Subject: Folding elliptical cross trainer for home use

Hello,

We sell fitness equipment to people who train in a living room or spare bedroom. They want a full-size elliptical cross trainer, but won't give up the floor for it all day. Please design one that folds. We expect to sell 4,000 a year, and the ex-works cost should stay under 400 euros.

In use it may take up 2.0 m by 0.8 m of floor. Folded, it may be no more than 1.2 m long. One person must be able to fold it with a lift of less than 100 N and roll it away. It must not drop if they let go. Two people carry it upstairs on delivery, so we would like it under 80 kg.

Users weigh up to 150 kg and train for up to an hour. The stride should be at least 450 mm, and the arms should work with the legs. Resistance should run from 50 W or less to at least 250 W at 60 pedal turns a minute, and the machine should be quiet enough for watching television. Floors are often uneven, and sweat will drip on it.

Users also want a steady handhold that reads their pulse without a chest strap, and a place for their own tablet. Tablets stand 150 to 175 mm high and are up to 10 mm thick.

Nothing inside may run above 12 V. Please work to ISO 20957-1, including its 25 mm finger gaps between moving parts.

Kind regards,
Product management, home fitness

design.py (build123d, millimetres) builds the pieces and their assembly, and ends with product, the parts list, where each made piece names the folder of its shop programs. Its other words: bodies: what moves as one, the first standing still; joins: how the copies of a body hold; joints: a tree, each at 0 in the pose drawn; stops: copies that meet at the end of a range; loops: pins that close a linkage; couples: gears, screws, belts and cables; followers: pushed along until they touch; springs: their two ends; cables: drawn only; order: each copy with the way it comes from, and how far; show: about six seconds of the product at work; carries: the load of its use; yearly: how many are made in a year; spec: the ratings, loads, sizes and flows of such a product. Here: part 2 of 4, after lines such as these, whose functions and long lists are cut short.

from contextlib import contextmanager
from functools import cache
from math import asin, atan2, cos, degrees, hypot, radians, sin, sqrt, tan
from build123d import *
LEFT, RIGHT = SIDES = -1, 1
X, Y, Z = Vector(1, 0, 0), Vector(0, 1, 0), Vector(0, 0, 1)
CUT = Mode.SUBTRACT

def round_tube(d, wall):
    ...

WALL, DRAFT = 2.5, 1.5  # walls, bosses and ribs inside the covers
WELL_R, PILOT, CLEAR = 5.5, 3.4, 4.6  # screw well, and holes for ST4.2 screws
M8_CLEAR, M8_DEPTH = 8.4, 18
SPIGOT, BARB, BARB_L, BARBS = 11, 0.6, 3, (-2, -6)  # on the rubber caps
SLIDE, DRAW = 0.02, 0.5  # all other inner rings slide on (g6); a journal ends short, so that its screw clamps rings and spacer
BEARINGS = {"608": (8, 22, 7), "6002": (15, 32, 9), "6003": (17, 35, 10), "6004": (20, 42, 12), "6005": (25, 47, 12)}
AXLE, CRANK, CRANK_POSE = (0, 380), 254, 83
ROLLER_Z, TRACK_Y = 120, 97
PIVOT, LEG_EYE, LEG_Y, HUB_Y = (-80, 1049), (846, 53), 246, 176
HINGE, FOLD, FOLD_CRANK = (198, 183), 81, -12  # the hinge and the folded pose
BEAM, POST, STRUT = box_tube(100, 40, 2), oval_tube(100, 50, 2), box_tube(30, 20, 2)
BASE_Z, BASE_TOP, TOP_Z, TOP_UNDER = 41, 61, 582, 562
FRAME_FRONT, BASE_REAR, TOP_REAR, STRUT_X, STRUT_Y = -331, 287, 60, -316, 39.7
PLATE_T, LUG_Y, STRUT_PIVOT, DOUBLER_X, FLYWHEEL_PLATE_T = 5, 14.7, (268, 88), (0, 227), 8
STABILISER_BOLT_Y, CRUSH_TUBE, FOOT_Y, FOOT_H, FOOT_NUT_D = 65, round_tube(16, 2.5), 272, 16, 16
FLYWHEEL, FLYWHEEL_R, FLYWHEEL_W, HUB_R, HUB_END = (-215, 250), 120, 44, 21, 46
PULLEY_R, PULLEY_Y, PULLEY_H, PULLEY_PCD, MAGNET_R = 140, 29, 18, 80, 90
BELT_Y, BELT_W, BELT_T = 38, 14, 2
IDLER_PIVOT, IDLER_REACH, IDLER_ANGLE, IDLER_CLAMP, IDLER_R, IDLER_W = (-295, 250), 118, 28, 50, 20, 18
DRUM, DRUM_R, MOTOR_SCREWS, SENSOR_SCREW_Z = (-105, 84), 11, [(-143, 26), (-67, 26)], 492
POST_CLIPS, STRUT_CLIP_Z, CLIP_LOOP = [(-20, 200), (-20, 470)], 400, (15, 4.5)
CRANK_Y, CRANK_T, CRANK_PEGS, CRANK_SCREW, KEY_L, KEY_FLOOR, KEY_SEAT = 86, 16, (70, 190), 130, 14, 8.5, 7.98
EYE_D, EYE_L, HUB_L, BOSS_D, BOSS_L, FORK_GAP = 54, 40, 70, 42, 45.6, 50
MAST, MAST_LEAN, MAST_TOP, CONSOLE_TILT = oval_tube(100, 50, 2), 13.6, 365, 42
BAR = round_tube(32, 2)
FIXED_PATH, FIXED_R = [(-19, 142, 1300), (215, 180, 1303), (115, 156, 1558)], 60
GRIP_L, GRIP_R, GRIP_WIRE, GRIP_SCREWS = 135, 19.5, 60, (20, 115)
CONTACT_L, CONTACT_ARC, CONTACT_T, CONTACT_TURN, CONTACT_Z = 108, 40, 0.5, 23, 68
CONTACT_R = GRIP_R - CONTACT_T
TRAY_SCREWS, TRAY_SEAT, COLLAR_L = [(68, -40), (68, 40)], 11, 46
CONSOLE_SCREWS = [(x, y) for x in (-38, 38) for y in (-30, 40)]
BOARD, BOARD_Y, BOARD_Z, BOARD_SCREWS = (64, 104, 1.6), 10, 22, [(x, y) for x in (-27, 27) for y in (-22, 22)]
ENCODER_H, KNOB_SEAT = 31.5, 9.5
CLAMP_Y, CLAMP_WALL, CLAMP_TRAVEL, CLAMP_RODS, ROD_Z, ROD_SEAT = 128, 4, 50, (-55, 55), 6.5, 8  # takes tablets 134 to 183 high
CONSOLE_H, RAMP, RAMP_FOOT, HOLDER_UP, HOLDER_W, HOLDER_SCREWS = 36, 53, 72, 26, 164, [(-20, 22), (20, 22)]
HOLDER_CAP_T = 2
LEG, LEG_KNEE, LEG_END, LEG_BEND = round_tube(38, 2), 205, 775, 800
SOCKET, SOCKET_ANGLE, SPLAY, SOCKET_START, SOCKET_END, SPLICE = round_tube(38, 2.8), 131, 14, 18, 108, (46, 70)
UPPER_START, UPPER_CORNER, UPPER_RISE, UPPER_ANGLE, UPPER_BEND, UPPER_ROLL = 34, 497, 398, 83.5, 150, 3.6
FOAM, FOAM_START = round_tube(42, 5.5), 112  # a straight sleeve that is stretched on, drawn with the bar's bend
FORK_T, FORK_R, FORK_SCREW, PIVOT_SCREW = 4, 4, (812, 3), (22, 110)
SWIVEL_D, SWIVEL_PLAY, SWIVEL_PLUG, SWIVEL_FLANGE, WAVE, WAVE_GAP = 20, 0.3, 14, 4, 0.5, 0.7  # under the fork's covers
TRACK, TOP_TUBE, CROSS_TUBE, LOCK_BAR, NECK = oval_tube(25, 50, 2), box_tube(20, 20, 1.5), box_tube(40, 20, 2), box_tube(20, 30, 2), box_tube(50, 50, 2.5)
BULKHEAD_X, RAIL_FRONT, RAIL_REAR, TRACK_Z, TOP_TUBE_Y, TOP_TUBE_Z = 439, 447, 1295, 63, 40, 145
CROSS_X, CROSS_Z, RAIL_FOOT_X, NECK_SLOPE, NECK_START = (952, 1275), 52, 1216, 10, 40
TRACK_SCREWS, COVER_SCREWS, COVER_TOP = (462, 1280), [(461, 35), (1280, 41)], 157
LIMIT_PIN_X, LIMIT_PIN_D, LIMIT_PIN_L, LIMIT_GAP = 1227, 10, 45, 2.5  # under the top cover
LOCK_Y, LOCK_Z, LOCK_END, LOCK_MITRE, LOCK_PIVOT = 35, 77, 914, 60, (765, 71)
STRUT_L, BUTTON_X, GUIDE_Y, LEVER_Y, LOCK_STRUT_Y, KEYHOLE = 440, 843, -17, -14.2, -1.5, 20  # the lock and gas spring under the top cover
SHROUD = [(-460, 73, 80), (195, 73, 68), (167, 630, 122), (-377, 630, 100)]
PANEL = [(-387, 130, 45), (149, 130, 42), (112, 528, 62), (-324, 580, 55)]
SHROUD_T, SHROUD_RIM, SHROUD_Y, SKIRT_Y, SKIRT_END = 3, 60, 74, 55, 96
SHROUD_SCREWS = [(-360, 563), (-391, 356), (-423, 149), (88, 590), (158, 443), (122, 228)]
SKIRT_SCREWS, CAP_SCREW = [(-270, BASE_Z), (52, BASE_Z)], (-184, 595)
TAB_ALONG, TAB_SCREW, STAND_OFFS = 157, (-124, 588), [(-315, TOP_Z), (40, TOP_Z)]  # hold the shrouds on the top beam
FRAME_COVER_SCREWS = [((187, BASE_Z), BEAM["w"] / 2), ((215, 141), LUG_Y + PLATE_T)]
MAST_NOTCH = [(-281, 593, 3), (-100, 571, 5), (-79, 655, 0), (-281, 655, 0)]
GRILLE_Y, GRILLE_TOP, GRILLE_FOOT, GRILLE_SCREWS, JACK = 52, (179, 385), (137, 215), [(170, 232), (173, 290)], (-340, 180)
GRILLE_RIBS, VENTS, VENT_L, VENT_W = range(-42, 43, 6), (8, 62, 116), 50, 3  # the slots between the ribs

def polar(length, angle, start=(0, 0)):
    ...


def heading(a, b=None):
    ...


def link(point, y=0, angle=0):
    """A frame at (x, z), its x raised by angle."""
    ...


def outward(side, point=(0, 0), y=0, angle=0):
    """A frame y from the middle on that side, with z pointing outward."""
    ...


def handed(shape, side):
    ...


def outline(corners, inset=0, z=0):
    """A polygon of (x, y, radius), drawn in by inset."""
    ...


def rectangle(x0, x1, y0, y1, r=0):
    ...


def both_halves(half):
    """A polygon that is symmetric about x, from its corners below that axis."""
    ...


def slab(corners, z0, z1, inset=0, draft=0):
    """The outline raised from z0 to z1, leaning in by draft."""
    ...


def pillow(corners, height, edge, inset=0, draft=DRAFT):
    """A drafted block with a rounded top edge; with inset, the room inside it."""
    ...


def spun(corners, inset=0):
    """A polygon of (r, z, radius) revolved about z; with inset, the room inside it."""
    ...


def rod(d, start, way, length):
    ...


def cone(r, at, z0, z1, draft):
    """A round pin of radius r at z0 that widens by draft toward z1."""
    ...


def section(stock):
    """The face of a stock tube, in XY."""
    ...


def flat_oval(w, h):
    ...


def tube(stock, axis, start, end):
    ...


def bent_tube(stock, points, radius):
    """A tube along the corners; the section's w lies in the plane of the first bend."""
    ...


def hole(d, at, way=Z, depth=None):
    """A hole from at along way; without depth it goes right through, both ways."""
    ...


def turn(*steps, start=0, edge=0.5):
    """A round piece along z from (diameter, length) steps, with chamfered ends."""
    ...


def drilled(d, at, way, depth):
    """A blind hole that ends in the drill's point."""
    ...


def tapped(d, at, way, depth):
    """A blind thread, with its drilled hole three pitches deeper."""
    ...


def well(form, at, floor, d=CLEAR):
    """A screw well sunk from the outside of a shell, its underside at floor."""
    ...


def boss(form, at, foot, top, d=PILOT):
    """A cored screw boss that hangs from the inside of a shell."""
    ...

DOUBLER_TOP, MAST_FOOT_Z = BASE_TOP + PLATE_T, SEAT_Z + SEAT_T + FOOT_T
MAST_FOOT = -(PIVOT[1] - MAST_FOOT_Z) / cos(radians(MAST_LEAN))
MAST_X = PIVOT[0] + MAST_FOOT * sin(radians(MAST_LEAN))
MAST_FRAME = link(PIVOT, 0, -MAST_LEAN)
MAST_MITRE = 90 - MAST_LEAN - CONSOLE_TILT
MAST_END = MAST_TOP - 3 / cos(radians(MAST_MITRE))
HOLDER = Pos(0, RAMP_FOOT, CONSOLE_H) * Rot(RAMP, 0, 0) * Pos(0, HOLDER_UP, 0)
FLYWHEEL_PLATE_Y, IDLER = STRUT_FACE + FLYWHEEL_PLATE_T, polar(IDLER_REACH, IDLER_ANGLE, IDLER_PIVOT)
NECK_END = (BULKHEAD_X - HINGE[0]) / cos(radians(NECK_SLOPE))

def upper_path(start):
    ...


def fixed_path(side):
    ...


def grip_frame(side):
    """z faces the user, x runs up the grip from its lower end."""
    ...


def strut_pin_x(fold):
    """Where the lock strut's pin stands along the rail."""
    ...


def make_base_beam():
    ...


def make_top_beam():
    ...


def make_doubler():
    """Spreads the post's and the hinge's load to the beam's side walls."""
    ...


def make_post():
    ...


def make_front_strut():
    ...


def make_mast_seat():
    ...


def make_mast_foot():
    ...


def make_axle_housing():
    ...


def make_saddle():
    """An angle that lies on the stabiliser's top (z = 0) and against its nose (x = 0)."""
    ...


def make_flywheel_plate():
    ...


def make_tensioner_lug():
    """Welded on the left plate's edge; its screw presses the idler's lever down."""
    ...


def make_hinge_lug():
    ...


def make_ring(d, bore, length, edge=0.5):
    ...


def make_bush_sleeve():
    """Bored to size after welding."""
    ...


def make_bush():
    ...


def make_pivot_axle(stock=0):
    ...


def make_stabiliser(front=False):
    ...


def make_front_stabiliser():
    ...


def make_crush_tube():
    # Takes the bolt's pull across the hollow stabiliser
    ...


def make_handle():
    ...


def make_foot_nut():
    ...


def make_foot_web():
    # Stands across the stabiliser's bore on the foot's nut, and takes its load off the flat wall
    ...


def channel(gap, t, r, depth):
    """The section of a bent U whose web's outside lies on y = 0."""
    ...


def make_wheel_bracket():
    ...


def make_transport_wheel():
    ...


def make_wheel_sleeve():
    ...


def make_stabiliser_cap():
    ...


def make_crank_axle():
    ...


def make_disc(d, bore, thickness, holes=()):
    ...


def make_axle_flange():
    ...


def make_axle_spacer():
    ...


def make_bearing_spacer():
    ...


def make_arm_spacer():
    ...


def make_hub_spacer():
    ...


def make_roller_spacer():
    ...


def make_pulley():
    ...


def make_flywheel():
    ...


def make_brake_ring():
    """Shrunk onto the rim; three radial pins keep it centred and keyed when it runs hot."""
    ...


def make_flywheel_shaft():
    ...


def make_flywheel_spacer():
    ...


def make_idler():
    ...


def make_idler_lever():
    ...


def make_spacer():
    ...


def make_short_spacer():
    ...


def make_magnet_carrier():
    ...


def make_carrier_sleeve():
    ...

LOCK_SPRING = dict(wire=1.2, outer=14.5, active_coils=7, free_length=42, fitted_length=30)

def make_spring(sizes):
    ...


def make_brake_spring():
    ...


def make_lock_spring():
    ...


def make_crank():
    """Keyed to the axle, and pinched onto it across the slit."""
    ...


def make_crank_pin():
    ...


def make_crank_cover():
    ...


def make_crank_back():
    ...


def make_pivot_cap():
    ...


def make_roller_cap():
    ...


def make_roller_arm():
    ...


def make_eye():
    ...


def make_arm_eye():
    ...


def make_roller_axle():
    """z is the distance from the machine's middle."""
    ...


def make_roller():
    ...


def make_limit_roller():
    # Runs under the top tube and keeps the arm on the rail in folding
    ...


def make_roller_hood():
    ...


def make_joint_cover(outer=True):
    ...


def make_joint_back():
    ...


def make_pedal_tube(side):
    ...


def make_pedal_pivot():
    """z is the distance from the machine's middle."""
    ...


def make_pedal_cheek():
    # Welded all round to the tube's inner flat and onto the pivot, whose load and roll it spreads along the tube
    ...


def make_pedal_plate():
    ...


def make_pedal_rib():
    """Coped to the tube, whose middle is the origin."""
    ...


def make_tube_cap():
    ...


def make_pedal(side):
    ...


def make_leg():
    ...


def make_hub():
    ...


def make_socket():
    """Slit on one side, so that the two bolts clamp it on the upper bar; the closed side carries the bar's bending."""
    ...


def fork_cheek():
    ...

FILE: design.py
def make_swivel_pin():
    """Welded into the leg's end. The fork turns on its stub, and so lines itself up with the pedal tube."""
    with BuildPart() as p:
        turn((LEG["d"] - 2 * LEG["wall"] - 0.4, SWIVEL_PLUG), (LEG["d"], SWIVEL_FLANGE), (SWIVEL_D, FORK_T + WAVE_GAP), start=-SWIVEL_PLUG - SWIVEL_FLANGE, edge=0.3)
        tapped(8, (0, 0, FORK_T + WAVE_GAP), -Z, 14)
    return p.part


def make_fork():
    with BuildPart() as p:
        extrude(fork_cheek(), FORK_GAP, both=True)
        add(Plane((LEG_END, 0, 0), x_dir=-Z, z_dir=Y) * slab(channel(FORK_GAP, FORK_T, FORK_R, 150), -100, 100), mode=Mode.INTERSECT)
        hole(SWIVEL_D + SWIVEL_PLAY, (LEG_END, 0, 0), X, FORK_T)
    return p.part


def make_eye_spacer():
    return make_ring(26, 20.2, (FORK_GAP - EYE_L) / 2 - 0.05, 0.3)


FORK_COVER = [(748, -27, 10), (850, -27, 12), (897, 78, 34), (828, 105, 34), (796, 31, 18), (748, 29, 10)]


def fork_cover_form(inset=0):
    return pillow(FORK_COVER, 39, 8, inset, 1)


def make_fork_cover(side):
    with BuildPart() as p:
        add(fork_cover_form() - fork_cover_form(WALL))
        add(slab(rectangle(784, 920, 34, 130), -1, 26, draft=1), mode=CUT)
        add(slab(rectangle(787, 830, 15, 60), -1, 24, draft=1), mode=CUT)
        hole(LEG["d"], (740, 0, 0), X, 20)
        if side == LEFT:
            boss(fork_cover_form(1), FORK_SCREW, 0, 36)
        else:
            well(fork_cover_form(1), FORK_SCREW, 0)
    return handed(p.part, side)


def splice_way(side):
    return Vector(0, *polar(1, 90 + side * UPPER_ROLL))


def make_upper_bar(side):
    with BuildPart() as p:
        bent_tube(BAR, upper_path(UPPER_START), UPPER_BEND)
        for x in SPLICE:
            hole(M8_CLEAR, (x, 0, 0), splice_way(side))
    return p.part


def make_foam_grip():
    with BuildPart() as p:
        bent_tube(FOAM, upper_path(FOAM_START), UPPER_BEND)
    return p.part


def bar_cap_form(inset=0):
    return spun([(0, -4, 0), (21.7, -4, 0), (21.5, 4, 0), (14, 17, 18), (0, 17, 0)], inset)


def make_bar_cap():
    """A hand reaches it, so its spigot is longer, and tight between the barbs too."""
    bore, end, tight = BAR["d"] / 2 - BAR["wall"], -16, 0.5
    with BuildPart() as p:
        add(bar_cap_form() - bar_cap_form(WALL))
        split(bisect_by=Plane.XY)
        add(spun([(20, 0, 0), (23, 0, 0), (22.8, 4, 0), (20, 4, 0)]))
        barbs = [(bore + r, z + up, 0) for z in range(end + BARB_L, 0, 5) for r, up in ((tight, -BARB_L), (tight + 0.4, 0), (tight, 0))]
        add(spun([(bore - 2.4, end, 0), (bore - 0.5, end, 0), *barbs[1:], (bore + tight, 0, 0), (bore + 1, 0, 0), (bore + 1.3, 10, 0), (bore - 2.8, 13.5, 0)]))
    return p.part


SOCKET_AXIS = Plane((0, -HUB_Y, 0), z_dir=polar(1, -SPLAY))


def pivot_form(inset=0):
    """Drum and nose about the left hub, x along the socket."""
    drum = spun([(0, 66 if inset else 74, 0), (37, 66 if inset else 74, 0), (37, 219, 0), (33, 220, 0), (32.5, 224, 0), (27, 225, 0), (26.5, 227, 0), (0, 229, 0)], inset)
    nose = spun([(0, 0, 0), (35.5, 0, 0), (35.5, 60, 150), (28.5, 119, 3), (24, 123, 0), (0, 124, 0)], inset)
    return Plane.XZ * drum + SOCKET_AXIS * nose


def make_pivot_cover(side, upper):
    """The lower half is drawn upside down."""
    at = PIVOT_SCREW[0], -PIVOT_SCREW[1]
    with BuildPart() as p:
        add(pivot_form() - pivot_form(2.2))
        add(SOCKET_AXIS * spun([(SOCKET["d"] / 2, 87.2, 0), (31, 86.8, 0), (30.5, 89.2, 0), (SOCKET["d"] / 2, 88.8, 0)]))
        saddle = Plane.XZ * spun([(EYE_D / 2, 147.2, 0), (36, 147, 0), (36, 149, 0), (EYE_D / 2, 148.8, 0)])
        add(saddle & slab(rectangle(-12, 12, -200, 0), 0, 40, draft=-1))
        hole(FOAM["d"] + 0.4, SOCKET_AXIS.origin + SOCKET_AXIS.z_dir * 110, SOCKET_AXIS.z_dir, 20)
        split(bisect_by=Plane.XY)
        if upper:
            well(pivot_form(1), at, 0)
        else:
            boss(pivot_form(1), at, 0, 26)
            add(slab(rectangle(-60, 2, -HUB_Y - 37, -HUB_Y + 17, 14), -1, 50, draft=1), mode=CUT)
    return handed(p.part, side if upper else -side)


# ---------------------------------------------------------------- mast

def make_mast():
    with BuildPart() as p:
        tube(MAST, "Z", MAST_FOOT - 30, MAST_TOP + 50)
        split(bisect_by=Plane(Pos(0, 0, MAST_FOOT) * Rot(0, -MAST_LEAN, 0)))
        split(bisect_by=Plane(Pos(0, 0, MAST_END) * Rot(0, MAST_MITRE, 0)), keep=Keep.BOTTOM)
        hole(25.2, (0, 0, 0), Y)
        hole(BAR["d"] + 0.3, (MAST_FRAME.inverse() * Pos(FIXED_PATH[0])).position, Y)
    return p.part


def make_cross_shaft():
    shoulder, journal = HUB_Y - HUB_L / 2, HUB_L - DRAW
    with BuildPart() as p:
        turn((20 - SLIDE, journal), (25, 2 * shoulder), (20 - SLIDE, journal), start=-shoulder - journal)
        for side in SIDES:
            tapped(8, (0, 0, side * (shoulder + journal)), Z * -side, M8_DEPTH)
    return p.part


def make_fixed_bar(side):
    grip = Plane(grip_frame(side))
    with BuildPart() as p:
        bent_tube(BAR, fixed_path(side), FIXED_R)
        hole(12, grip.from_local_coords((GRIP_WIRE, 0, 0)), grip.z_dir, 20)
        for x in GRIP_SCREWS:
            hole(2.4, grip.from_local_coords((x, 0, 0)), -grip.z_dir, 20)
        if side == LEFT:  # lets the pulse leads into the mast
            hole(12, (FIXED_PATH[0][0], 0, FIXED_PATH[0][2]), Z, 20)
    return p.part


def grip_core():
    """The drafted bore, less six straight ribs that bear on the bar from end to end."""
    bore = Plane.YZ * spun([(0, -30, 0), (17.6, -30, 0), (BAR["d"] / 2 + 0.15, GRIP_L - 3, 0), (0, GRIP_L - 3, 0)])
    rib = slab(rectangle(2, GRIP_L, -0.6, 0.6), BAR["d"] / 2, GRIP_R, draft=-8)
    return bore - [Rot(angle, 0, 0) * rib for angle in range(0, 360, 60)]


def contact_frame(side):
    return Pos(CONTACT_Z, 0, 0) * Rot(side * CONTACT_TURN, 0, 0)


def contact_form(play=0):
    """With play, its recess, whose walls lean out so that they leave the mould."""
    half = (CONTACT_R + CONTACT_T / 2) * sin(radians(CONTACT_ARC / 2))
    shell = Solid.extrude(Plane.YZ.offset(-CONTACT_L) * section(round_tube(2 * (GRIP_R + play), CONTACT_T + play)), X * 2 * CONTACT_L)
    return shell & slab(flat_oval(CONTACT_L, 2 * half), sqrt(CONTACT_R**2 - half**2) - 0.3, GRIP_R + 1, -play, play and -CONTACT_TURN - 3)


def make_contact_plate():
    # Lies flush in its recess; its lead is spot-welded to its back, over the hole in the grip
    with BuildPart() as p:
        add(contact_form())
    return p.part


def make_pulse_grip():
    with BuildPart() as p:
        add(Plane.YZ * spun([(0, 0, 0), (21, 0.4, 1), (21, 6, 1), (GRIP_R, 7, 0), (GRIP_R, GRIP_L - 0.5, 3), (0, GRIP_L + 0.5, 0)]))
        add(grip_core(), mode=CUT)
        for side in SIDES:
            add(contact_frame(side) * contact_form(0.05), mode=CUT)
            hole(3, (GRIP_WIRE, side * 5, 0), Z, 30)
        for x in GRIP_SCREWS:
            hole(3.2, (x, 0, 0), -Z, 30)
    return p.part


def collar_form(inset=0):
    block = cone(37.5 - inset, (0, 0), -bool(inset), COLLAR_L - inset, -1)
    return block.fillet(4 - inset, block.edges().sort_by(Axis.Z)[-1:])


def make_mast_collar():
    with BuildPart() as p:
        add(collar_form() - collar_form(WALL))
        add(cone(14.6, (0, 0), 34, 45, 1))
        add(cone(12.7, (0, 0), COLLAR_L, 33, 1), mode=CUT)
    return p.part

def tray_form(inset=0):
    return pillow(rectangle(-20, 91, -66, 66, 16), 36, 3, inset, 2)


def make_mast_tray():
    with BuildPart() as p:
        add(tray_form() - tray_form(WALL))
        for at in TRAY_SCREWS:
            boss(tray_form(1), at, TRAY_SEAT, 33)
        add(slab(flat_oval(MAST["w"] + 1, MAST["h"] + 1), -1, 40), mode=CUT)
        add(slab(rectangle(-40, 20, -90, 90), -1, 40), mode=CUT)
        hole(76.5, (0, 0, 0), Y)
    return p.part


def make_tray_bracket():
    with BuildPart() as p:
        add(slab(rectangle(40, 80, -52, 52, 6), 0, 3))
        add(slab(flat_oval(MAST["w"], MAST["h"]), 0, 3), mode=CUT)
        for x, y in TRAY_SCREWS:
            hole(5, (x, y, 0))
    return p.part


# ---------------------------------------------------------------- console: x across, y up the slope, z toward the user

def make_console_plate():
    with BuildPart() as p:
        add(slab([(-48, -65, 40), (48, -65, 40), (48, 66, 12), (-48, 66, 12)], 0, 3))
        hole(25, (0, 0, 0))
        for x, y in CONSOLE_SCREWS:
            hole(5, (x, y, 0))
    return p.part


CONSOLE_PLAN = [(-54, -66, 53), (54, -66, 53), (54, 138, 12), (-54, 138, 12)]
RAMP_BACK = 82


def behind(height, foot, radius):
    """All that lies behind a face that runs level and then rises with the ramp."""
    return Plane.YZ * slab([(-120, -40, 0), (240, -40, 0), (*polar(240, RAMP, (foot, height)), 0), (foot, height, radius), (-120, height, 0)], -90, 90)


def back_face(lift):
    return behind(lift, RAMP_BACK - lift * tan(radians(RAMP / 2)), 24 - lift)

def console_form(inset=0):
    top = Plane.YZ * slab([(-130, -50, 0), (152, -50, 0), (152, 66, 0), (82, 125, 0), (-130, 125, 0)], -95, 95, inset)
    form = slab(CONSOLE_PLAN, -1, 120, inset, DRAFT) & behind(CONSOLE_H - inset, RAMP_FOOT + inset * tan(radians(RAMP / 2)), 10 + inset) & top
    return form + spun([(0, 20, 0), (46, 20, 0), (46, CONSOLE_H - 0.5, 0), (37, 41, 0), (36, 44, 0), (0, 44, 0)], inset)


def console_shell():
    with BuildPart() as p:
        add(console_form() - console_form(WALL) - back_face(3))
        hole(56, (0, 0, 30), Z, 20)
        for at in CONSOLE_SCREWS:
            boss(console_form(1), at, 3, 33)
        for at in BOARD_SCREWS:
            boss(console_form(1), at, BOARD_Z + BOARD[2], 38, 2.3)
    return p.part


def make_console_front():
    with BuildPart() as p:
        add(console_shell())
        for x, y in HOLDER_SCREWS:
            face = Plane(HOLDER * Pos(x, y, 1))
            hole(CLEAR, face.origin, -face.z_dir, 5)
    return p.part


def make_console_back():
    with BuildPart() as p:
        add((slab(CONSOLE_PLAN, -1, 120, 0, DRAFT) & back_face(3)) - back_face(0))
        hole(34, (0, 0, 0))
        for x, y in CONSOLE_SCREWS:
            hole(CLEAR, (x, y, 0))
    return p.part


def make_board():
    with BuildPart() as p:
        add(slab(rectangle(-BOARD[0] / 2, BOARD[0] / 2, BOARD_Y - BOARD[1] / 2, BOARD_Y + BOARD[1] / 2, 3), 0, BOARD[2]))
        for x, y in BOARD_SCREWS:
            hole(3.2, (x, y, 0))
        for side in SIDES:  # for the encoder's lugs
            add(Pos(0, side * 5.6) * slab(flat_oval(2.8, 1.5), 0, BOARD[2]), mode=CUT)
    return p.part


def knob_form(inset=0):
    return spun([(0, -3, 0), (30.5, -3, 0), (30, 11.5, 3), (0, 12.5, 0)], inset)


def make_knob():
    """Clear: the board's four digits, and the lamps that say which reading they give, shine through it."""
    with BuildPart() as p:
        add(knob_form() - knob_form(2))
        add(cone(4.8, (0, 0), 0, 11, 1))
        split(bisect_by=Plane.XY)
        hole(5.9, (0, 0, 0), Z, KNOB_SEAT)
        add(cone(3.1, (0, 0), 4, -1, 3), mode=CUT)
    return p.part


# (up, out from the console): the ledge with its lip and hollow back, and the clamp with its hook
HOLDER_SECTION = [(0, 0, 4), (CLAMP_Y, 0, 0.5), (CLAMP_Y, 13, 0.5), (4, 13, 1), (4, 36, 1), (12, 36, 1), (12, 39, 1), (0, 39, 3)]
HOLDER_ROOMS = [rectangle(3, 40, 2, 11, 1.5), rectangle(42, CLAMP_Y - CLAMP_WALL, 2, 11, 0.5)]
CLAMP_SECTION = [(CLAMP_Y, 0, 0.5), (142, 0, 10), (142, 20, 8), (127, 40, 1), (125, 38, 1), (138.5, 19, 3), (138.5, 13, 1), (CLAMP_Y, 13, 0.5)]
CLAMP_SPRING = dict(wire=0.6, outer=8.4, active_coils=24, free_length=103, fitted_length=72)  # inside the holder
ROD_Y = CLAMP_Y - CLAMP_WALL - CLAMP_SPRING["fitted_length"]
ROD_STEPS = (8.4, 2.5), (6.5, CLAMP_SPRING["fitted_length"] - CLAMP_TRAVEL), (5, CLAMP_TRAVEL + CLAMP_WALL + ROD_SEAT)  # head, stop and shank


def holder_section():
    return Face(outline(HOLDER_SECTION), [outline(room) for room in HOLDER_ROOMS])


def make_tablet_holder():
    with BuildPart() as p:
        extrude(Plane.YZ * holder_section(), HOLDER_W / 2, both=True)
        for x, y in HOLDER_SCREWS:
            hole(PILOT, (x, y, 0), Z, 5)
        for x in CLAMP_RODS:
            hole(8.7, (x, 0, ROD_Z), Y, 45)
            hole(5.3, (x, CLAMP_Y, ROD_Z), -Y, 10)
    return p.part


def make_holder_cap():
    """Closes an end of the holder; a hollow spigot is pressed into each room."""
    with BuildPart() as p:
        add(pillow([(0, 0, 4), (CLAMP_Y - 0.3, 0, 2), (CLAMP_Y - 0.3, 2 * ROD_Z, 2), (0, 2 * ROD_Z, 4)], HOLDER_CAP_T, 1))
        for room in HOLDER_ROOMS:
            rounded = [(x, y, 1.5) for x, y, _ in room]
            add(slab(rounded, -3, 0, -0.04) - slab(rounded, -3, 0, 1.2))
    return p.part


CLAMP_W = HOLDER_W + 2 * HOLDER_CAP_T


def make_tablet_clamp():
    with BuildPart() as p:
        extrude(Plane.YZ * Face(outline(CLAMP_SECTION)), CLAMP_W / 2, both=True)
        for x in CLAMP_RODS:
            drilled(4.9, (x, CLAMP_Y, ROD_Z), Y, ROD_SEAT + 0.5)
    return p.part


def make_clamp_rod():
    # Its tip is knurled, and pressed into the clamp
    with BuildPart() as p:
        turn(*ROD_STEPS, start=-ROD_STEPS[0][1], edge=0.4)
    return p.part


def make_clamp_spring():
    return make_spring(CLAMP_SPRING)


def make_pad(length, width):
    with BuildPart() as p:
        with BuildSketch():
            RectangleRounded(length, width, 3)
        extrude(amount=1)
    return p.part


def make_tablet_pad():
    return make_pad(148, 114)


def make_ledge_pad():
    return make_pad(66, 18)


# ---------------------------------------------------------------- rail

def make_track():
    with BuildPart() as p:
        tube(TRACK, "X", RAIL_FRONT, RAIL_REAR)
        hole(FOOT_NUT_D, (RAIL_FOOT_X, 0, 0), -Z, 30)
        hole(14, (LOCK_PIVOT[0], 0, LOCK_PIVOT[1] - TRACK_Z), Y)
        for x in TRACK_SCREWS:
            hole(PILOT, (x, 0, 0), Z, 30)
    return p.part


TRACK_ROOM = TRACK["w"] / 2 + 0.4  # the cover lies on the tube's crown, and its legs clear the coated flanks
TRACK_COVER = [(-14.5, 9, 0), (-TRACK_ROOM, 9, 0), (-TRACK_ROOM, 25, TRACK_ROOM), (TRACK_ROOM, 25, TRACK_ROOM), (TRACK_ROOM, 9, 0), (14.5, 9, 0), (14.5, 27, 14.5), (-14.5, 27, 14.5)]
TOP_COVER = [(-62, -21, 0), (-60, -21, 0), (-60, -2, 3), (60, -2, 3), (60, -21, 0), (62, -21, 0), (62, 0, 5), (-62, 0, 5)]
COVER_FRONT = RAIL_FRONT + 5


def make_track_cover():
    with BuildPart() as p:
        add(Plane.YZ * slab(TRACK_COVER, COVER_FRONT, RAIL_REAR))
        for x in TRACK_SCREWS:
            hole(CLEAR, (x, 0, 0))
    return p.part


def make_top_cover():
    with BuildPart() as p:
        add(Plane.YZ * slab(TOP_COVER, COVER_FRONT, RAIL_REAR))
        for x, y in COVER_SCREWS:
            for side in SIDES:
                hole(CLEAR, (x, side * y, 0))
    return p.part


def make_top_tube(side):
    with BuildPart() as p:
        tube(TOP_TUBE, "X", RAIL_FRONT, RAIL_REAR)
        for x, y in COVER_SCREWS:
            hole(PILOT, (x, side * (y - TOP_TUBE_Y), 0), Z, 20)
        hole(LIMIT_PIN_D + 0.2, (LIMIT_PIN_X, 0, 0))
    return p.part


def make_limit_pin():
    """In folding, a limit roller meets it before the roller's hood can reach the end cover, and turns the cranks toward level."""
    with BuildPart() as p:
        Cylinder(LIMIT_PIN_D / 2, LIMIT_PIN_L, align=(Align.CENTER, Align.CENTER, Align.MAX))
    return p.part


CROSS_HALF = TRACK_Y - TRACK["w"] / 2
POST_FOOT, POST_TOP = CROSS_Z + CROSS_TUBE["h"] / 2, TOP_TUBE_Z - TOP_TUBE["h"] / 2


def make_cross_tube():
    with BuildPart() as p:
        tube(CROSS_TUBE, "Z", -CROSS_HALF, CROSS_HALF)
    return p.part


def make_rail_post():
    with BuildPart() as p:
        tube(TOP_TUBE, "Z", POST_FOOT, POST_TOP)
    return p.part


LOCK_TIP = Pos(LOCK_END, 0, 0) * Rot(0, 90 - LOCK_MITRE, 0)


def make_lock_bar():
    with BuildPart() as p:
        tube(LOCK_BAR, "X", RAIL_FRONT, LOCK_END + 40)
        split(bisect_by=Plane(LOCK_TIP), keep=Keep.BOTTOM)
        hole(M8_CLEAR, (LOCK_PIVOT[0], 0, LOCK_PIVOT[1] - LOCK_Z), Y)
    return p.part


def make_bar_end():
    with BuildPart() as p:
        with BuildSketch():
            RectangleRounded(58, 19, 2)
        extrude(amount=2)
    return p.part


def make_bulkhead():
    with BuildPart() as p:
        half = [(-22, 108, 8), (-22, 36, 3), (-111, 36, 8), (-111, 100, 15), (-52, 160, 8), (-28, 169, 5)]
        add(slab([(-x, y, r) for x, y, r in half] + half[::-1], 0, RAIL_FRONT - BULKHEAD_X))
    return p.part


def make_neck():
    with BuildPart() as p:
        tube(NECK, "X", NECK_START, NECK_END + 20)
        split(bisect_by=Plane(Pos(NECK_END, 0, 0) * Rot(0, 90 - NECK_SLOPE, 0)), keep=Keep.BOTTOM)
    return p.part


def make_hinge_cheek():
    with BuildPart() as p:
        add(slab(both_halves([(-22, -22, 21), (125, -17, 10)]), 0, PLATE_T))
        hole(M8_CLEAR, (0, 0, 0))
    return p.part


def make_lock_guide():
    x, z = LOCK_PIVOT
    front, rear = strut_pin_x(FOLD), strut_pin_x(0)
    with BuildPart() as p:
        add(slab(rectangle(front - 32, x + 20, z - 15, z + 13, 5), 0, PLATE_T))
        add(slab(rectangle(front - 5.05, rear + KEYHOLE + 5, z - 5.2, z + 5.2, 5.2), 0, PLATE_T), mode=CUT)
        hole(14.5, (rear + KEYHOLE, z, 0))
        hole(M8_CLEAR, (x, z, 0))
    return p.part


def make_guide_pad():
    """Holds the guide off the bar, and so leaves room for the pin's head."""
    with BuildPart() as p:
        add(slab(rectangle(-10, 10, -8, 12, 2), 0, 3))
    return p.part


def make_strut_pin():
    """Knurled where it is pressed into the strut. Its head runs behind the guide, and passes the keyhole only while the strut's other end is free."""
    with BuildPart() as p:
        turn((10, 21), (14, 2))
    return p.part


BUTTON_PLATE_Z, TANG_END, BUTTON_PIN = LOCK_Z - LOCK_BAR["h"] / 2, 26, 10


def make_button_plate():
    with BuildPart() as p:
        add(slab(rectangle(-22, 22, -41, 41, 4), 0, 3))
        add(slab(rectangle(-6.2, 6.2, LEVER_Y - 3, LEVER_Y + 3, 1), 0, 3), mode=CUT)
    return p.part


def make_lock_lever():
    """It rides on the strut's pin, and its undercut step drops behind the pin when the rail is up."""
    (x, z), step, tail = LOCK_PIVOT, strut_pin_x(FOLD) + 7, BUTTON_PLATE_Z + LOCK_SPRING["fitted_length"]
    corners = [(step - 24, z + 14, 2), (step + 0.5, z + 14, 1), (step, z + 5, 1), (x - 30, z + 5, 5), (x - 12, z - 12, 8), (x + 12, z - 12, 8), (x + 42, tail, 8),
               (BUTTON_X - 5, tail, 0), (BUTTON_X - 5, TANG_END, 1), (BUTTON_X + 5, TANG_END, 1), (BUTTON_X + 5, tail, 0), (BUTTON_X + 14, tail, 2),
               (BUTTON_X + 14, tail + 12, 5), (step - 24, z + 25, 4)]
    with BuildPart() as p:
        add(slab(corners, 0, PLATE_T))
        hole(M8_CLEAR, (x, z, 0))
        hole(3, (BUTTON_X, TANG_END + BUTTON_PIN, 0))
    return p.part


BUTTON_STEM, BUTTON_RIM = 26, 19


def button_form(inset=0):
    return spun([(0, BUTTON_RIM - 3, 0), (21, BUTTON_RIM - 3, 0), (20.7, BUTTON_STEM + 3, 4), (0, BUTTON_STEM + 3, 0)], inset)


def button_shell():
    """A mushroom that is pulled to unlock: fingers hook behind its rim, 24 or more from the plate."""
    with BuildPart() as p:
        add(button_form() - button_form(WALL))
        split(bisect_by=Plane.XY.offset(BUTTON_RIM))
        add(slab(rectangle(-7.5, 7.5, -5.5, 5.5, 2), 6, BUTTON_STEM + 2, draft=-0.7))
        add(slab(rectangle(-5.3, 5.3, -2.8, 2.8), 6, BUTTON_STEM, draft=0.6), mode=CUT)
    return p.part


def make_lock_button():
    with BuildPart() as p:
        add(button_shell())
        hole(3, (0, 0, BUTTON_STEM - BUTTON_PIN), Y)
    return p.part


def make_lock_strut():
    with BuildPart() as p:
        add(slab(rectangle(-11, STRUT_L + 11, -10, 10, 10), 0, 10))
        hole(8.2, (0, 0, 0))
        hole(9.97, (STRUT_L, 0, 0))
    return p.part


NECK_COVER_FRONT, NECK_COVER_FOOT = 207, 49


def neck_form(inset=0):
    """A back along the neck, which spreads to a leg over each track."""
    back = link(HINGE, 0, -NECK_SLOPE) * Plane.YZ.location * slab([(-48, -190, 0), (48, -190, 0), (44, 41, 12), (-44, 41, 12)], -20, 300, inset)
    levels = [(48, 392, 427, 476, 119), (123, 396, 431, 474, 117), (177, 404, 434, 472, 52)]  # the rear stays 25 from the roller hoods
    legs = Solid.make_loft([outline(both_halves([(front, -36, 0), (corner, -y, 8), (rear, -y, 5)]), inset, z - inset) for z, front, corner, rear, y in levels], ruled=True)
    return (back & slab(rectangle(NECK_COVER_FRONT - 8 * bool(inset), 470, -60, 60), 47, 240, inset, 0.7)) + legs


def make_neck_cover():
    with BuildPart() as p:
        add(neck_form() - neck_form(WALL))
        add(Plane.XZ * slab([(190, 40, 0), (520, 40, 0), (520, NECK_COVER_FOOT, 0), (401, NECK_COVER_FOOT, 0), (398, 74, 8), (350, 80, 20), (305, 150, 30), (190, 168, 0)], -130, 130), mode=CUT)
        add(Plane.YZ * slab([(-66, 40, 0), (66, 40, 0), (63, COVER_TOP + 1, 6), (-63, COVER_TOP + 1, 6)], 455, 500), mode=CUT)
        for side in SIDES:
            add(Pos(0, side * TRACK_Y, 0) * Plane.YZ.location * slab([(-16.5, 40, 0), (16.5, 40, 0), (15.5, 91, 15), (-15.5, 91, 15)], 465, 500), mode=CUT)
            well(neck_form(1), (COVER_SCREWS[0][0], side * COVER_SCREWS[0][1]), COVER_TOP)
    return p.part


END_COVER_X, END_COVER_Z, HAND_RIM = (1262, 1307), (38, 165), 1.5


def end_cover_form(inset=0):
    (front, rear), (bottom, top) = END_COVER_X, END_COVER_Z
    block = Plane.YZ * slab([(-121, bottom - 10, 0), (121, bottom - 10, 0), (118.5, top, 36), (-118.5, top, 36)], front - 5, rear + 5, inset)
    block = block.split(Plane(Pos(rear - inset, 0, bottom) * Rot(0, 89, 0)), Keep.BOTTOM).split(Plane(Pos(front + (inset if inset < WALL else -1), 0, bottom) * Rot(0, 90.7, 0)))
    return block.fillet(9 - inset, block.faces().sort_by(Axis.X)[-1].edges().sort_by(Axis.Z)[1:])


def hand_hole(inset=0):
    return Plane.YZ * slab([(-74, 20, 0), (74, 20, 0), (72, 78, 16), (-72, 78, 16)], END_COVER_X[1] - 8, END_COVER_X[1] + 5, inset)


def make_end_cover():
    with BuildPart() as p:
        add([end_cover_form(), end_cover_form(-HAND_RIM) & hand_hole(-6)])
        add([end_cover_form(WALL), hand_hole()], mode=CUT)
        split(bisect_by=Plane.XY.offset(END_COVER_Z[0]))
        for side in SIDES:
            well(end_cover_form(1), (COVER_SCREWS[1][0], side * COVER_SCREWS[1][1]), COVER_TOP)
    return p.part


# ---------------------------------------------------------------- shrouds: x to the rear, y up, z outward

@cache
def shroud_form(inset=0):
    """A rim, a band that slopes up from it, and the flat panel."""
    rings = [outline(SHROUD, inset, -bool(inset)), outline(SHROUD, inset + 1.5, SHROUD_RIM - inset), outline(PANEL, inset / 10, SHROUD_Y - inset)]
    form = Solid.make_loft(rings, ruled=True)
    return form.fillet(10 - inset, form.edges().filter_by_position(Axis.Z, SHROUD_RIM - inset - 0.1, SHROUD_RIM - inset + 0.1))


SKIRT = [(-305, 20, 0), (SKIRT_END, 20, 0), (SKIRT_END, 78, 0), (-305, 78, 0)]


def shroud_wells(side):
    """Place, height of the underside and hole of each screw well."""
    wells = [(at, BEAM["w"] / 2, CLEAR) for at in SKIRT_SCREWS]
    if side == LEFT:
        return wells + [(at, 0, CLEAR) for at in SHROUD_SCREWS]
    return wells + [(at, 10, PILOT) for at in SHROUD_SCREWS] + [(at, GRILLE_Y, CLEAR) for at in GRILLE_SCREWS]


TAB_SLOPE = heading(*MAST_NOTCH[:2])
TAB = Pos(polar(TAB_ALONG, TAB_SLOPE, MAST_NOTCH[0])) * Rot(0, 0, TAB_SLOPE)  # on the notch's lower edge


def tab_steel(sunk=0):
    """The room above the tab that lies on the top beam, under the mast cap."""
    return TAB * slab(rectangle(-19, 19, 0.6, 32), BEAM["w"] / 2 + WALL - sunk, 90, draft=-0.6)


def make_shroud(side):
    with BuildPart() as p:
        add(shroud_form() - shroud_form(SHROUD_T))
        add(slab(MAST_NOTCH, -2, 80, draft=0.6), mode=CUT)
        opening = [(FRAME_FRONT - 4, 60, 0), (220, 60, 0), (220, GRILLE_TOP[1] + 1.5, 0), (SKIRT_END, GRILLE_TOP[1] + 1.5, 0), (SKIRT_END, 90, 0), (FRAME_FRONT - 4, 90, 0)]
        add(slab(opening, -2, GRILLE_Y + 0.3, -1, 1), mode=CUT)
        add(slab(SKIRT, SKIRT_Y - WALL, SKIRT_Y) - shroud_form(1))
        add(slab(PANEL, SHROUD_Y - 1, SHROUD_Y + 1, 4))
        for at, floor, d in shroud_wells(side):
            well(slab(SKIRT, 40, SKIRT_Y) if at in SKIRT_SCREWS else shroud_form(1), at, floor, d)
        add(TAB * slab(rectangle(-15, 15, -1.8, 23, 1), BEAM["w"] / 2, 80, draft=-0.6) & shroud_form(1))
        add(tab_steel(), mode=CUT)
        hole(CLEAR, (*TAB_SCREW, 0))
        for at in STAND_OFFS:
            boss(shroud_form(1), at, BEAM["w"] / 2, SHROUD_RIM + 2, 6)
        hole(40, (*AXLE, 0))
        if side == RIGHT:
            for at in SHROUD_SCREWS:
                add(cone(4.2, at, 0, 10, 1))
                hole(PILOT, (*at, 0), Z, 12)
            hole(8.3, (*JACK, 0))
    return handed(p.part, side)


def mast_cap_form(inset=0):
    level, slope = SHROUD[2][1], tan(radians(MAST_LEAN))
    rings = [Pos(MAST_X + slope * (level + up - MAST_FOOT_Z), 0, level + up - inset) * Rot(DRAFT, 0, 0) * outline(flat_oval(w, h), inset) for w, h, up in ((160, 102, -3.5), (122, 70, 4), (114, 62, 12))]
    return shroud_form(inset) + Rot(-90, 0, 0) * Solid.make_loft(rings, ruled=True)


def mast_cap_plan(inset=0):
    return slab(MAST_NOTCH, 0, 80, 0.6 + inset, 0.6)


def make_mast_cap(side):
    with BuildPart() as p:
        add((mast_cap_form() & mast_cap_plan()) - mast_cap_form(SHROUD_T))
        add(outward(LEFT).inverse() * MAST_FRAME * slab(flat_oval(MAST["w"] + 1, MAST["h"] + 1), MAST_FOOT - 20, 0), mode=CUT)
        well(shroud_form(1), CAP_SCREW, BEAM["w"] / 2)
    return handed(p.part, side)


FRAME_COVER_Y = 48


def frame_cover_form(inset=0):
    plate = pillow([(80, 5, 8), (335, 5, 8), (311, 182, 26), (204, 198, 12), (180, 215, 8), (80, 215, 8)], SKIRT_Y - FRAME_COVER_Y, 4, inset)
    bulge = Solid.make_loft([outline(rectangle(220, 305, 8, 68, 12), inset, 2), outline(rectangle(262, 305, 12, 60, 10), inset, 33 - inset)], ruled=True)
    return plate + bulge

def make_frame_cover(side):
    with BuildPart() as p:
        add(frame_cover_form() - frame_cover_form(WALL))
        add(slab([(SKIRT_END + 0.5, 20, 0), (BASE_REAR - 1, 20, 0), (BASE_REAR - 1, 69, 0), (340, 69, 0), (340, 230, 0), (SKIRT_END + 0.5, 230, 0)], -1, 40), mode=Mode.INTERSECT)
        add(slab(SHROUD, -1, 40, -0.5), mode=CUT)
        for at, floor in FRAME_COVER_SCREWS:
            well(slab(rectangle(0, 300, 0, 200), -40, SKIRT_Y - FRAME_COVER_Y - 1), at, floor - FRAME_COVER_Y)
    return handed(p.part, side)


GRILLE_LEAN = heading(GRILLE_FOOT, GRILLE_TOP)
GRILLE_L = hypot(GRILLE_TOP[0] - GRILLE_FOOT[0], GRILLE_TOP[1] - GRILLE_FOOT[1])
GRILLE = link(GRILLE_FOOT, 0, GRILLE_LEAN - 180)  # z points to the rear, -x up the ribs

def grille_shell():
    with BuildPart() as p:
        add(slab(rectangle(-GRILLE_L, 0, -GRILLE_Y, GRILLE_Y), -WALL, 0))
        add([slab(rectangle(-GRILLE_L, 0, y - 1, y + 1), 0, 2, draft=DRAFT) for y in GRILLE_RIBS])
        vent = slab(rectangle(-VENT_L, 0, -VENT_W / 2, VENT_W / 2), -WALL, 0, draft=-DRAFT)
        add([Pos(-x, y + GRILLE_RIBS.step / 2) * vent for x in VENTS for y in GRILLE_RIBS[:-1]], mode=CUT)
        for side in SIDES:
            cheek = Solid.make_loft([outline(rectangle(-GRILLE_L, 0, *sorted((side * GRILLE_Y, side * (GRILLE_Y - 4))))),
                                     outline(rectangle(-12, -10, *sorted((side * (GRILLE_Y - 0.5), side * (GRILLE_Y - 3.5)))), z=48)], ruled=True)
            add(cheek)
    return p.part


def make_grille():
    with BuildPart() as p:
        add(grille_shell())
        for x, z in GRILLE_SCREWS:
            hole(CLEAR, (GRILLE.inverse() * Pos(x, 0, z)).position, Y, 60)
    return p.part


# ---------------------------------------------------------------- bought parts

HEADS = {"ISO7380": {6: (10.5, 3.3), 8: (14, 4.4), 10: (17.5, 5.5)}, "ISO4762": {8: (13, 8)}, "ISO7045": {3: (5.6, 2.4), 4: (8, 3.1)}, "TAPPING": {2.9: (5.5, 2.4), 4.2: (8, 3.5)}}
NUTS = {4: (7, 3.2, 5), 6: (10, 5.2, 7), 8: (13, 6.8, 9.2), 10: (16, 8.4, 11.4)}
WELD_NUT, SHOULDER_PLAY = (11, 5), 0.2


def make_screw(standard, d, length):
    across, high = HEADS[standard][d]
    with BuildPart() as p:
        add(spun([(0, -length, 0), (d / 2, -length, 0), (d / 2, 0, 0), (across / 2, 0, 0), (across / 2, high * 0.3, 0), (across / 4, high, high / 2), (0, high, 0)]))
        with BuildSketch(Plane.XY.offset(high)):
            RegularPolygon(d * 0.3, 6, major_radius=False)
        extrude(amount=-high / 2, mode=CUT)
    return p.part


def make_hex_bolt(d, length):
    with BuildPart() as p:
        with BuildSketch():
            RegularPolygon(NUTS[d][0] / 2, 6, major_radius=False)
        extrude(amount=4)
        add(rod(d, (0, 0, 0), -Z, length))
    return p.part


def make_shoulder_screw(length):
    with BuildPart() as p:
        turn((6, 11), (7.98, length + SHOULDER_PLAY), (13, 5.5), start=-length - SHOULDER_PLAY - 11)
        with BuildSketch(Plane.XY.offset(5.5)):
            RegularPolygon(2, 6, major_radius=False)
        extrude(amount=-3.3, mode=CUT)
    return p.part


def make_grommet(panel):
    with BuildPart() as p:
        turn((31, 2.5), (25, panel), (31, 2.5), start=-2.5, edge=1)
        hole(18, (0, 0, 0))
    return p.part


def make_cable_clip():
    x, z = CLIP_LOOP
    with BuildPart() as p:
        add([slab(rectangle(-6, x, -5, 5), 0, 2), rod(2 * z, (x, -5, z), Y, 10)])
        hole(6, (x, 0, z), Y)
        hole(CLEAR, (0, 0, 0))
    return p.part


def make_nut(d, flats, body, total=0):
    with BuildPart() as p:
        with BuildSketch():
            RegularPolygon(flats / 2, 6, major_radius=False)
        extrude(amount=body)
        if total:
            add(rod(flats - 1, (0, 0, 0), Z, total))
        hole(d, (0, 0, 0))
    return p.part


def make_bearing_ring(size, outer):
    bore, outside, width = BEARINGS[size]
    race = bore + 0.32 * (outside - bore)
    return make_disc(outside, race + 0.5, width) if outer else make_disc(race, bore, width)


def make_foot():
    with BuildPart() as p:
        add(spun([(0, 0, 0), (25, 0, 1), (25, 4, 0), (21, FOOT_H, 2), (5, FOOT_H, 0), (5, 40, 0), (0, 40, 0)]))
    return p.part


def make_key():
    return slab(rectangle(0, KEY_L, -4, 4), 0, 7)


def make_belt():
    # Round hub and pulley, and behind the idler; its six ribs are drawn as a flat band on the grooves
    def run(out):
        wheels = [(FLYWHEEL, HUB_R + out), (AXLE, PULLEY_R + out), (IDLER, out - IDLER_R - BELT_T)]
        lines = []
        for (a, ra), (b, rb) in zip(wheels, wheels[1:] + wheels[:1]):
            way = heading(a, b) + degrees(asin((ra - rb) / hypot(b[0] - a[0], b[1] - a[1])))
            lines.append(Edge.make_line(polar(ra, way - 90, a), polar(rb, way - 90, b)))
        return Wire(lines + [Edge.make_tangent_arc(a @ 1, a % 1, b @ 0) for a, b in zip(lines, lines[1:] + lines[:1])])
    return Solid.extrude(Face(run(BELT_T), [run(0)]), Z * BELT_W)


def make_gear_motor():
    (x0, y), (x1, _) = MOTOR_SCREWS
    with BuildPart() as p:
        add([slab(rectangle(x0 - 7, x1 + 7, y - 18, y + 18, 4), 0, 3), slab(rectangle(x0 + 8, x1 - 8, y - 18, y + 18, 3), 0, 44)])
        hole(6.1, (DRUM[0], 0, DRUM[1] - BASE_TOP), Y, 20)
        for at in MOTOR_SCREWS:
            hole(CLEAR, (*at, 0))
    return p.part


def make_motor_drum():
    with BuildPart() as p:
        turn((6, 13), (2 * DRUM_R + 4, 2), (2 * DRUM_R, 10), (2 * DRUM_R + 4, 2), start=-20)
    return p.part


def make_speed_sensor():
    with BuildPart() as p:
        add([slab(rectangle(-7, 7, -34, -7, 2), 0, 7), slab(rectangle(-7, 7, -34, 7, 2), 0, 3)])
        hole(CLEAR, (0, 0, 0))
    return p.part


def make_socket_jack():
    # Takes a 5.5 x 2.1 barrel plug; on the right shroud
    with BuildPart() as p:
        turn((6.5, 5), (8, 8), (10, 2), start=-13, edge=0.2)
        hole(5.6, (0, 0, 2), -Z, 9)
    return p.part


def make_jack_nut():
    with BuildPart() as p:
        with BuildSketch():
            RegularPolygon(6.5, 6, major_radius=False)
            Circle(4, mode=CUT)
        extrude(amount=4)
    return p.part


def make_encoder():
    with BuildPart() as p:
        add([slab(rectangle(-6, 6, -6, 6), 0, 6.5), rod(7, (0, 0, 0), Z, 13.5)])
        hole(6.1, (0, 0, 2), Z, 20)
    return p.part


def make_encoder_shaft():
    # Its end is split and knurled, and bites into the knob; drawn plain
    return rod(6, (0, 0, 3), Z, ENCODER_H - 3)


GAS_Y, GAS_EYE, GAS_BLADE, GAS_TUBE, GAS_ROD, GAS_TRAVEL = 11.6, 5, 30, 270, 385, 154
GAS_SPACER_Y = GAS_Y - GAS_EYE / 2 - 0.3


def make_gas_spring(cylinder):
    with BuildPart() as p:
        add(Plane.XZ * slab(rectangle(-8.5, GAS_BLADE + 8.5, -8.5, 8.5, 8.5), -GAS_EYE / 2, GAS_EYE / 2))
        add(rod(22 if cylinder else 10, (GAS_BLADE, 0, 0), X, GAS_TUBE if cylinder else GAS_ROD))
        if cylinder:
            hole(10.1, (GAS_BLADE + 12, 0, 0), X, GAS_TUBE)
        hole(8.2, (0, 0, 0), Y)
    return p.part


# ---------------------------------------------------------------- the pieces: how each is modelled, and what it is made of

FRAME_PAINT, BLACK, GREY, SILVER = "#565b63 paint", "#34363b plastic", "#7c8088 plastic", "#c0c4c9 plastic"  # colours
PIECES = {}


def made(material, finish, makers):
    for name, maker in makers.items():
        folder = name.lower().replace(" ", "_")
        PIECES[name] = maker, {"folder": folder, "material": material, "finish": finish}


def pair(name, maker, *more):
    return {f"Left {name}": lambda: maker(LEFT, *more), f"Right {name}": lambda: maker(RIGHT, *more)}


def bought(name, what, maker, **more):
    PIECES[name] = maker, {"bought": what, **more}


made("mild steel S235", FRAME_PAINT, {
    "Base beam": make_base_beam, "Top beam": make_top_beam, "Post": make_post, "Front strut": make_front_strut, "Mast seat": make_mast_seat,
    "Axle housing": make_axle_housing, "Saddle": make_saddle, "Flywheel plate": make_flywheel_plate, "Hinge lug": make_hinge_lug,
    "Bush sleeve": make_bush_sleeve, "Front stabiliser": make_front_stabiliser, "Middle stabiliser": make_stabiliser, "Handle": make_handle,
    "Foot nut": make_foot_nut, "Wheel bracket": make_wheel_bracket, "Mast": make_mast, "Doubler": make_doubler, "Crush tube": make_crush_tube,
    "Tray bracket": make_tray_bracket, "Console plate": make_console_plate, **pair("fixed bar", make_fixed_bar), "Eye": make_eye,
    "Hub": make_hub, "Leg": make_leg, "Socket": make_socket, "Fork": make_fork, "Track": make_track, **pair("top tube", make_top_tube),
    "Cross tube": make_cross_tube, "Rail post": make_rail_post, "Lock bar": make_lock_bar, "Bar end": make_bar_end, "Neck": make_neck,
    "Hinge cheek": make_hinge_cheek, "Lock guide": make_lock_guide, "Guide pad": make_guide_pad, "Button plate": make_button_plate,
    "Foot web": make_foot_web, "Tensioner lug": make_tensioner_lug, "Arm eye": make_arm_eye, "Swivel pin": make_swivel_pin})
made("structural steel S355", FRAME_PAINT, {
    "Cross shaft": make_cross_shaft, "Crank": make_crank, "Crank pin": make_crank_pin, "Roller arm": make_roller_arm, "Roller axle": make_roller_axle,
    **pair("pedal tube", make_pedal_tube), "Pedal pivot": make_pedal_pivot, "Pedal plate": make_pedal_plate, "Bulkhead": make_bulkhead,
    **pair("upper bar", make_upper_bar), "Pedal rib": make_pedal_rib, "Mast foot": make_mast_foot, "Pedal cheek": make_pedal_cheek, "Limit pin": make_limit_pin})
made("structural steel S355", "zinc steel", {"Crank axle": make_crank_axle, "Axle flange": make_axle_flange, "Magnet carrier": make_magnet_carrier, "Lock lever": make_lock_lever})
made("mild steel S235", "zinc steel", {
    "Idler lever": make_idler_lever, "Carrier sleeve": make_carrier_sleeve, "Lock strut": make_lock_strut, "Pivot cap": make_pivot_cap, "Roller cap": make_roller_cap})
made("free-cutting steel 11SMnPb30", "zinc steel", {
    "Pivot axle": make_pivot_axle, "Axle spacer": make_axle_spacer, "Flywheel shaft": make_flywheel_shaft, "Flywheel spacer": make_flywheel_spacer,
    "Spacer": make_spacer, "Eye spacer": make_eye_spacer, "Short spacer": make_short_spacer, "Wheel sleeve": make_wheel_sleeve, "Strut pin": make_strut_pin,
    "Bearing spacer": make_bearing_spacer, "Arm spacer": make_arm_spacer, "Hub spacer": make_hub_spacer, "Roller spacer": make_roller_spacer})
made("bolt steel 23MnB4", "zinc steel", {"Clamp rod": make_clamp_rod})
made("cast iron", "black paint", {"Flywheel": make_flywheel})
made("sintered bronze", "bronze", {"Bush": make_bush})
made("spring steel", "steel", {"Brake spring": make_brake_spring, "Lock spring": make_lock_spring, "Clamp spring": make_clamp_spring})
made("stainless steel 304", "stainless steel", {"Contact plate": make_contact_plate})
made("aluminium 6063-T6", "aluminium", {"Brake ring": make_brake_ring, "Track cover": make_track_cover, "Top cover": make_top_cover, "Tablet holder": make_tablet_holder,
                                         "Tablet clamp": make_tablet_clamp})
made("acetal (POM)", GREY, {"Roller": make_roller, "Limit roller": make_limit_roller, "Idler": make_idler})
made("PA6-GF30", BLACK, {"Pulley": make_pulley})
made("PP", BLACK, pair("pedal", make_pedal))
made("rubber EPDM", "black rubber", {"Stabiliser cap": make_stabiliser_cap, "Tube cap": make_tube_cap})
made("rubber EPDM", SILVER, {"Bar cap": make_bar_cap})
made("PA6", GREY, {"Transport wheel": make_transport_wheel})
made("ABS", BLACK, {
    **pair("shroud", make_shroud), **pair("mast cap", make_mast_cap), **pair("frame cover", make_frame_cover), "Neck cover": make_neck_cover,
    "End cover": make_end_cover, "Mast collar": make_mast_collar, "Mast tray": make_mast_tray, "Pulse grip": make_pulse_grip,
    "Console front": make_console_front, "Console back": make_console_back, "Roller hood": make_roller_hood, "Holder cap": make_holder_cap})
made("ABS", GREY, {
    "Grille": make_grille, "Joint cover": make_joint_cover, "Joint back": make_joint_back, **pair("fork cover", make_fork_cover),
    **pair("pivot top", make_pivot_cover, True), **pair("pivot bottom", make_pivot_cover, False)})
made("ABS", SILVER, {"Crank cover": make_crank_cover, "Crank back": make_crank_back})
made("ABS", "#c0281e plastic", {"Lock button": make_lock_button})
made("PC", "clear", {"Knob": make_knob})
made("foam", "black foam", {"Foam grip": make_foam_grip})
made("rubber", "black rubber", {"Tablet pad": make_tablet_pad, "Ledge pad": make_ledge_pad})
made("FR4", "black", {"Board": make_board})

for standard, d, lengths in (("ISO7380", 10, (16, 120)), ("ISO7380", 8, (16, 40, 50)), ("ISO4762", 8, (65,)), ("ISO7380", 6, (20, 40)),
                             ("ISO7045", 3, (8,)), ("ISO7045", 4, (10, 16, 30)), ("TAPPING", 4.2, (9.5, 13, 16)), ("TAPPING", 2.9, (9.5,))):
    for length in lengths:
        size = f"{'M' * (standard != 'TAPPING')}{d}x{length}"
        bought(f"Screw {size}", f"{standard} {size}", lambda sizes=(standard, d, length): make_screw(*sizes))
for length in (40, 90, 100):
    thread = {"male": True, "d": 6, "pitch": 1, "from": [0, 0, -length - SHOULDER_PLAY], "to": [0, 0, -length - SHOULDER_PLAY - 11]}
    bought(f"Shoulder screw {length}", f"shoulder screw ISO 7379 8 x {length}, M6, 12.9", lambda length=length: make_shoulder_screw(length), material="steel", finish="blackened steel", threads=[thread])
for size in BEARINGS:
    bought(f"Outer ring {size}", f"BEARING {size}", lambda size=size: make_bearing_ring(size, True))
    bought(f"Inner ring {size}", f"BEARING {size}", lambda size=size: make_bearing_ring(size, False))
for d in NUTS:
    bought(f"Locknut M{d}", f"ISO10511 M{d}", lambda d=d: make_nut(d, *NUTS[d]))
bought("Weld nut", "weld nut DIN 929 M6", lambda: make_nut(6, *WELD_NUT), material="steel", finish="steel", threads=[{"male": False, "d": 6, "pitch": 1, "from": [0, 0, 0], "to": [0, 0, WELD_NUT[1]]}])
bought("Screw M6x65", "ISO4017 M6x65", lambda: make_hex_bolt(6, 65))
bought("Jam nut", "ISO4032 M6", lambda: make_nut(6, *NUTS[6][:2]))
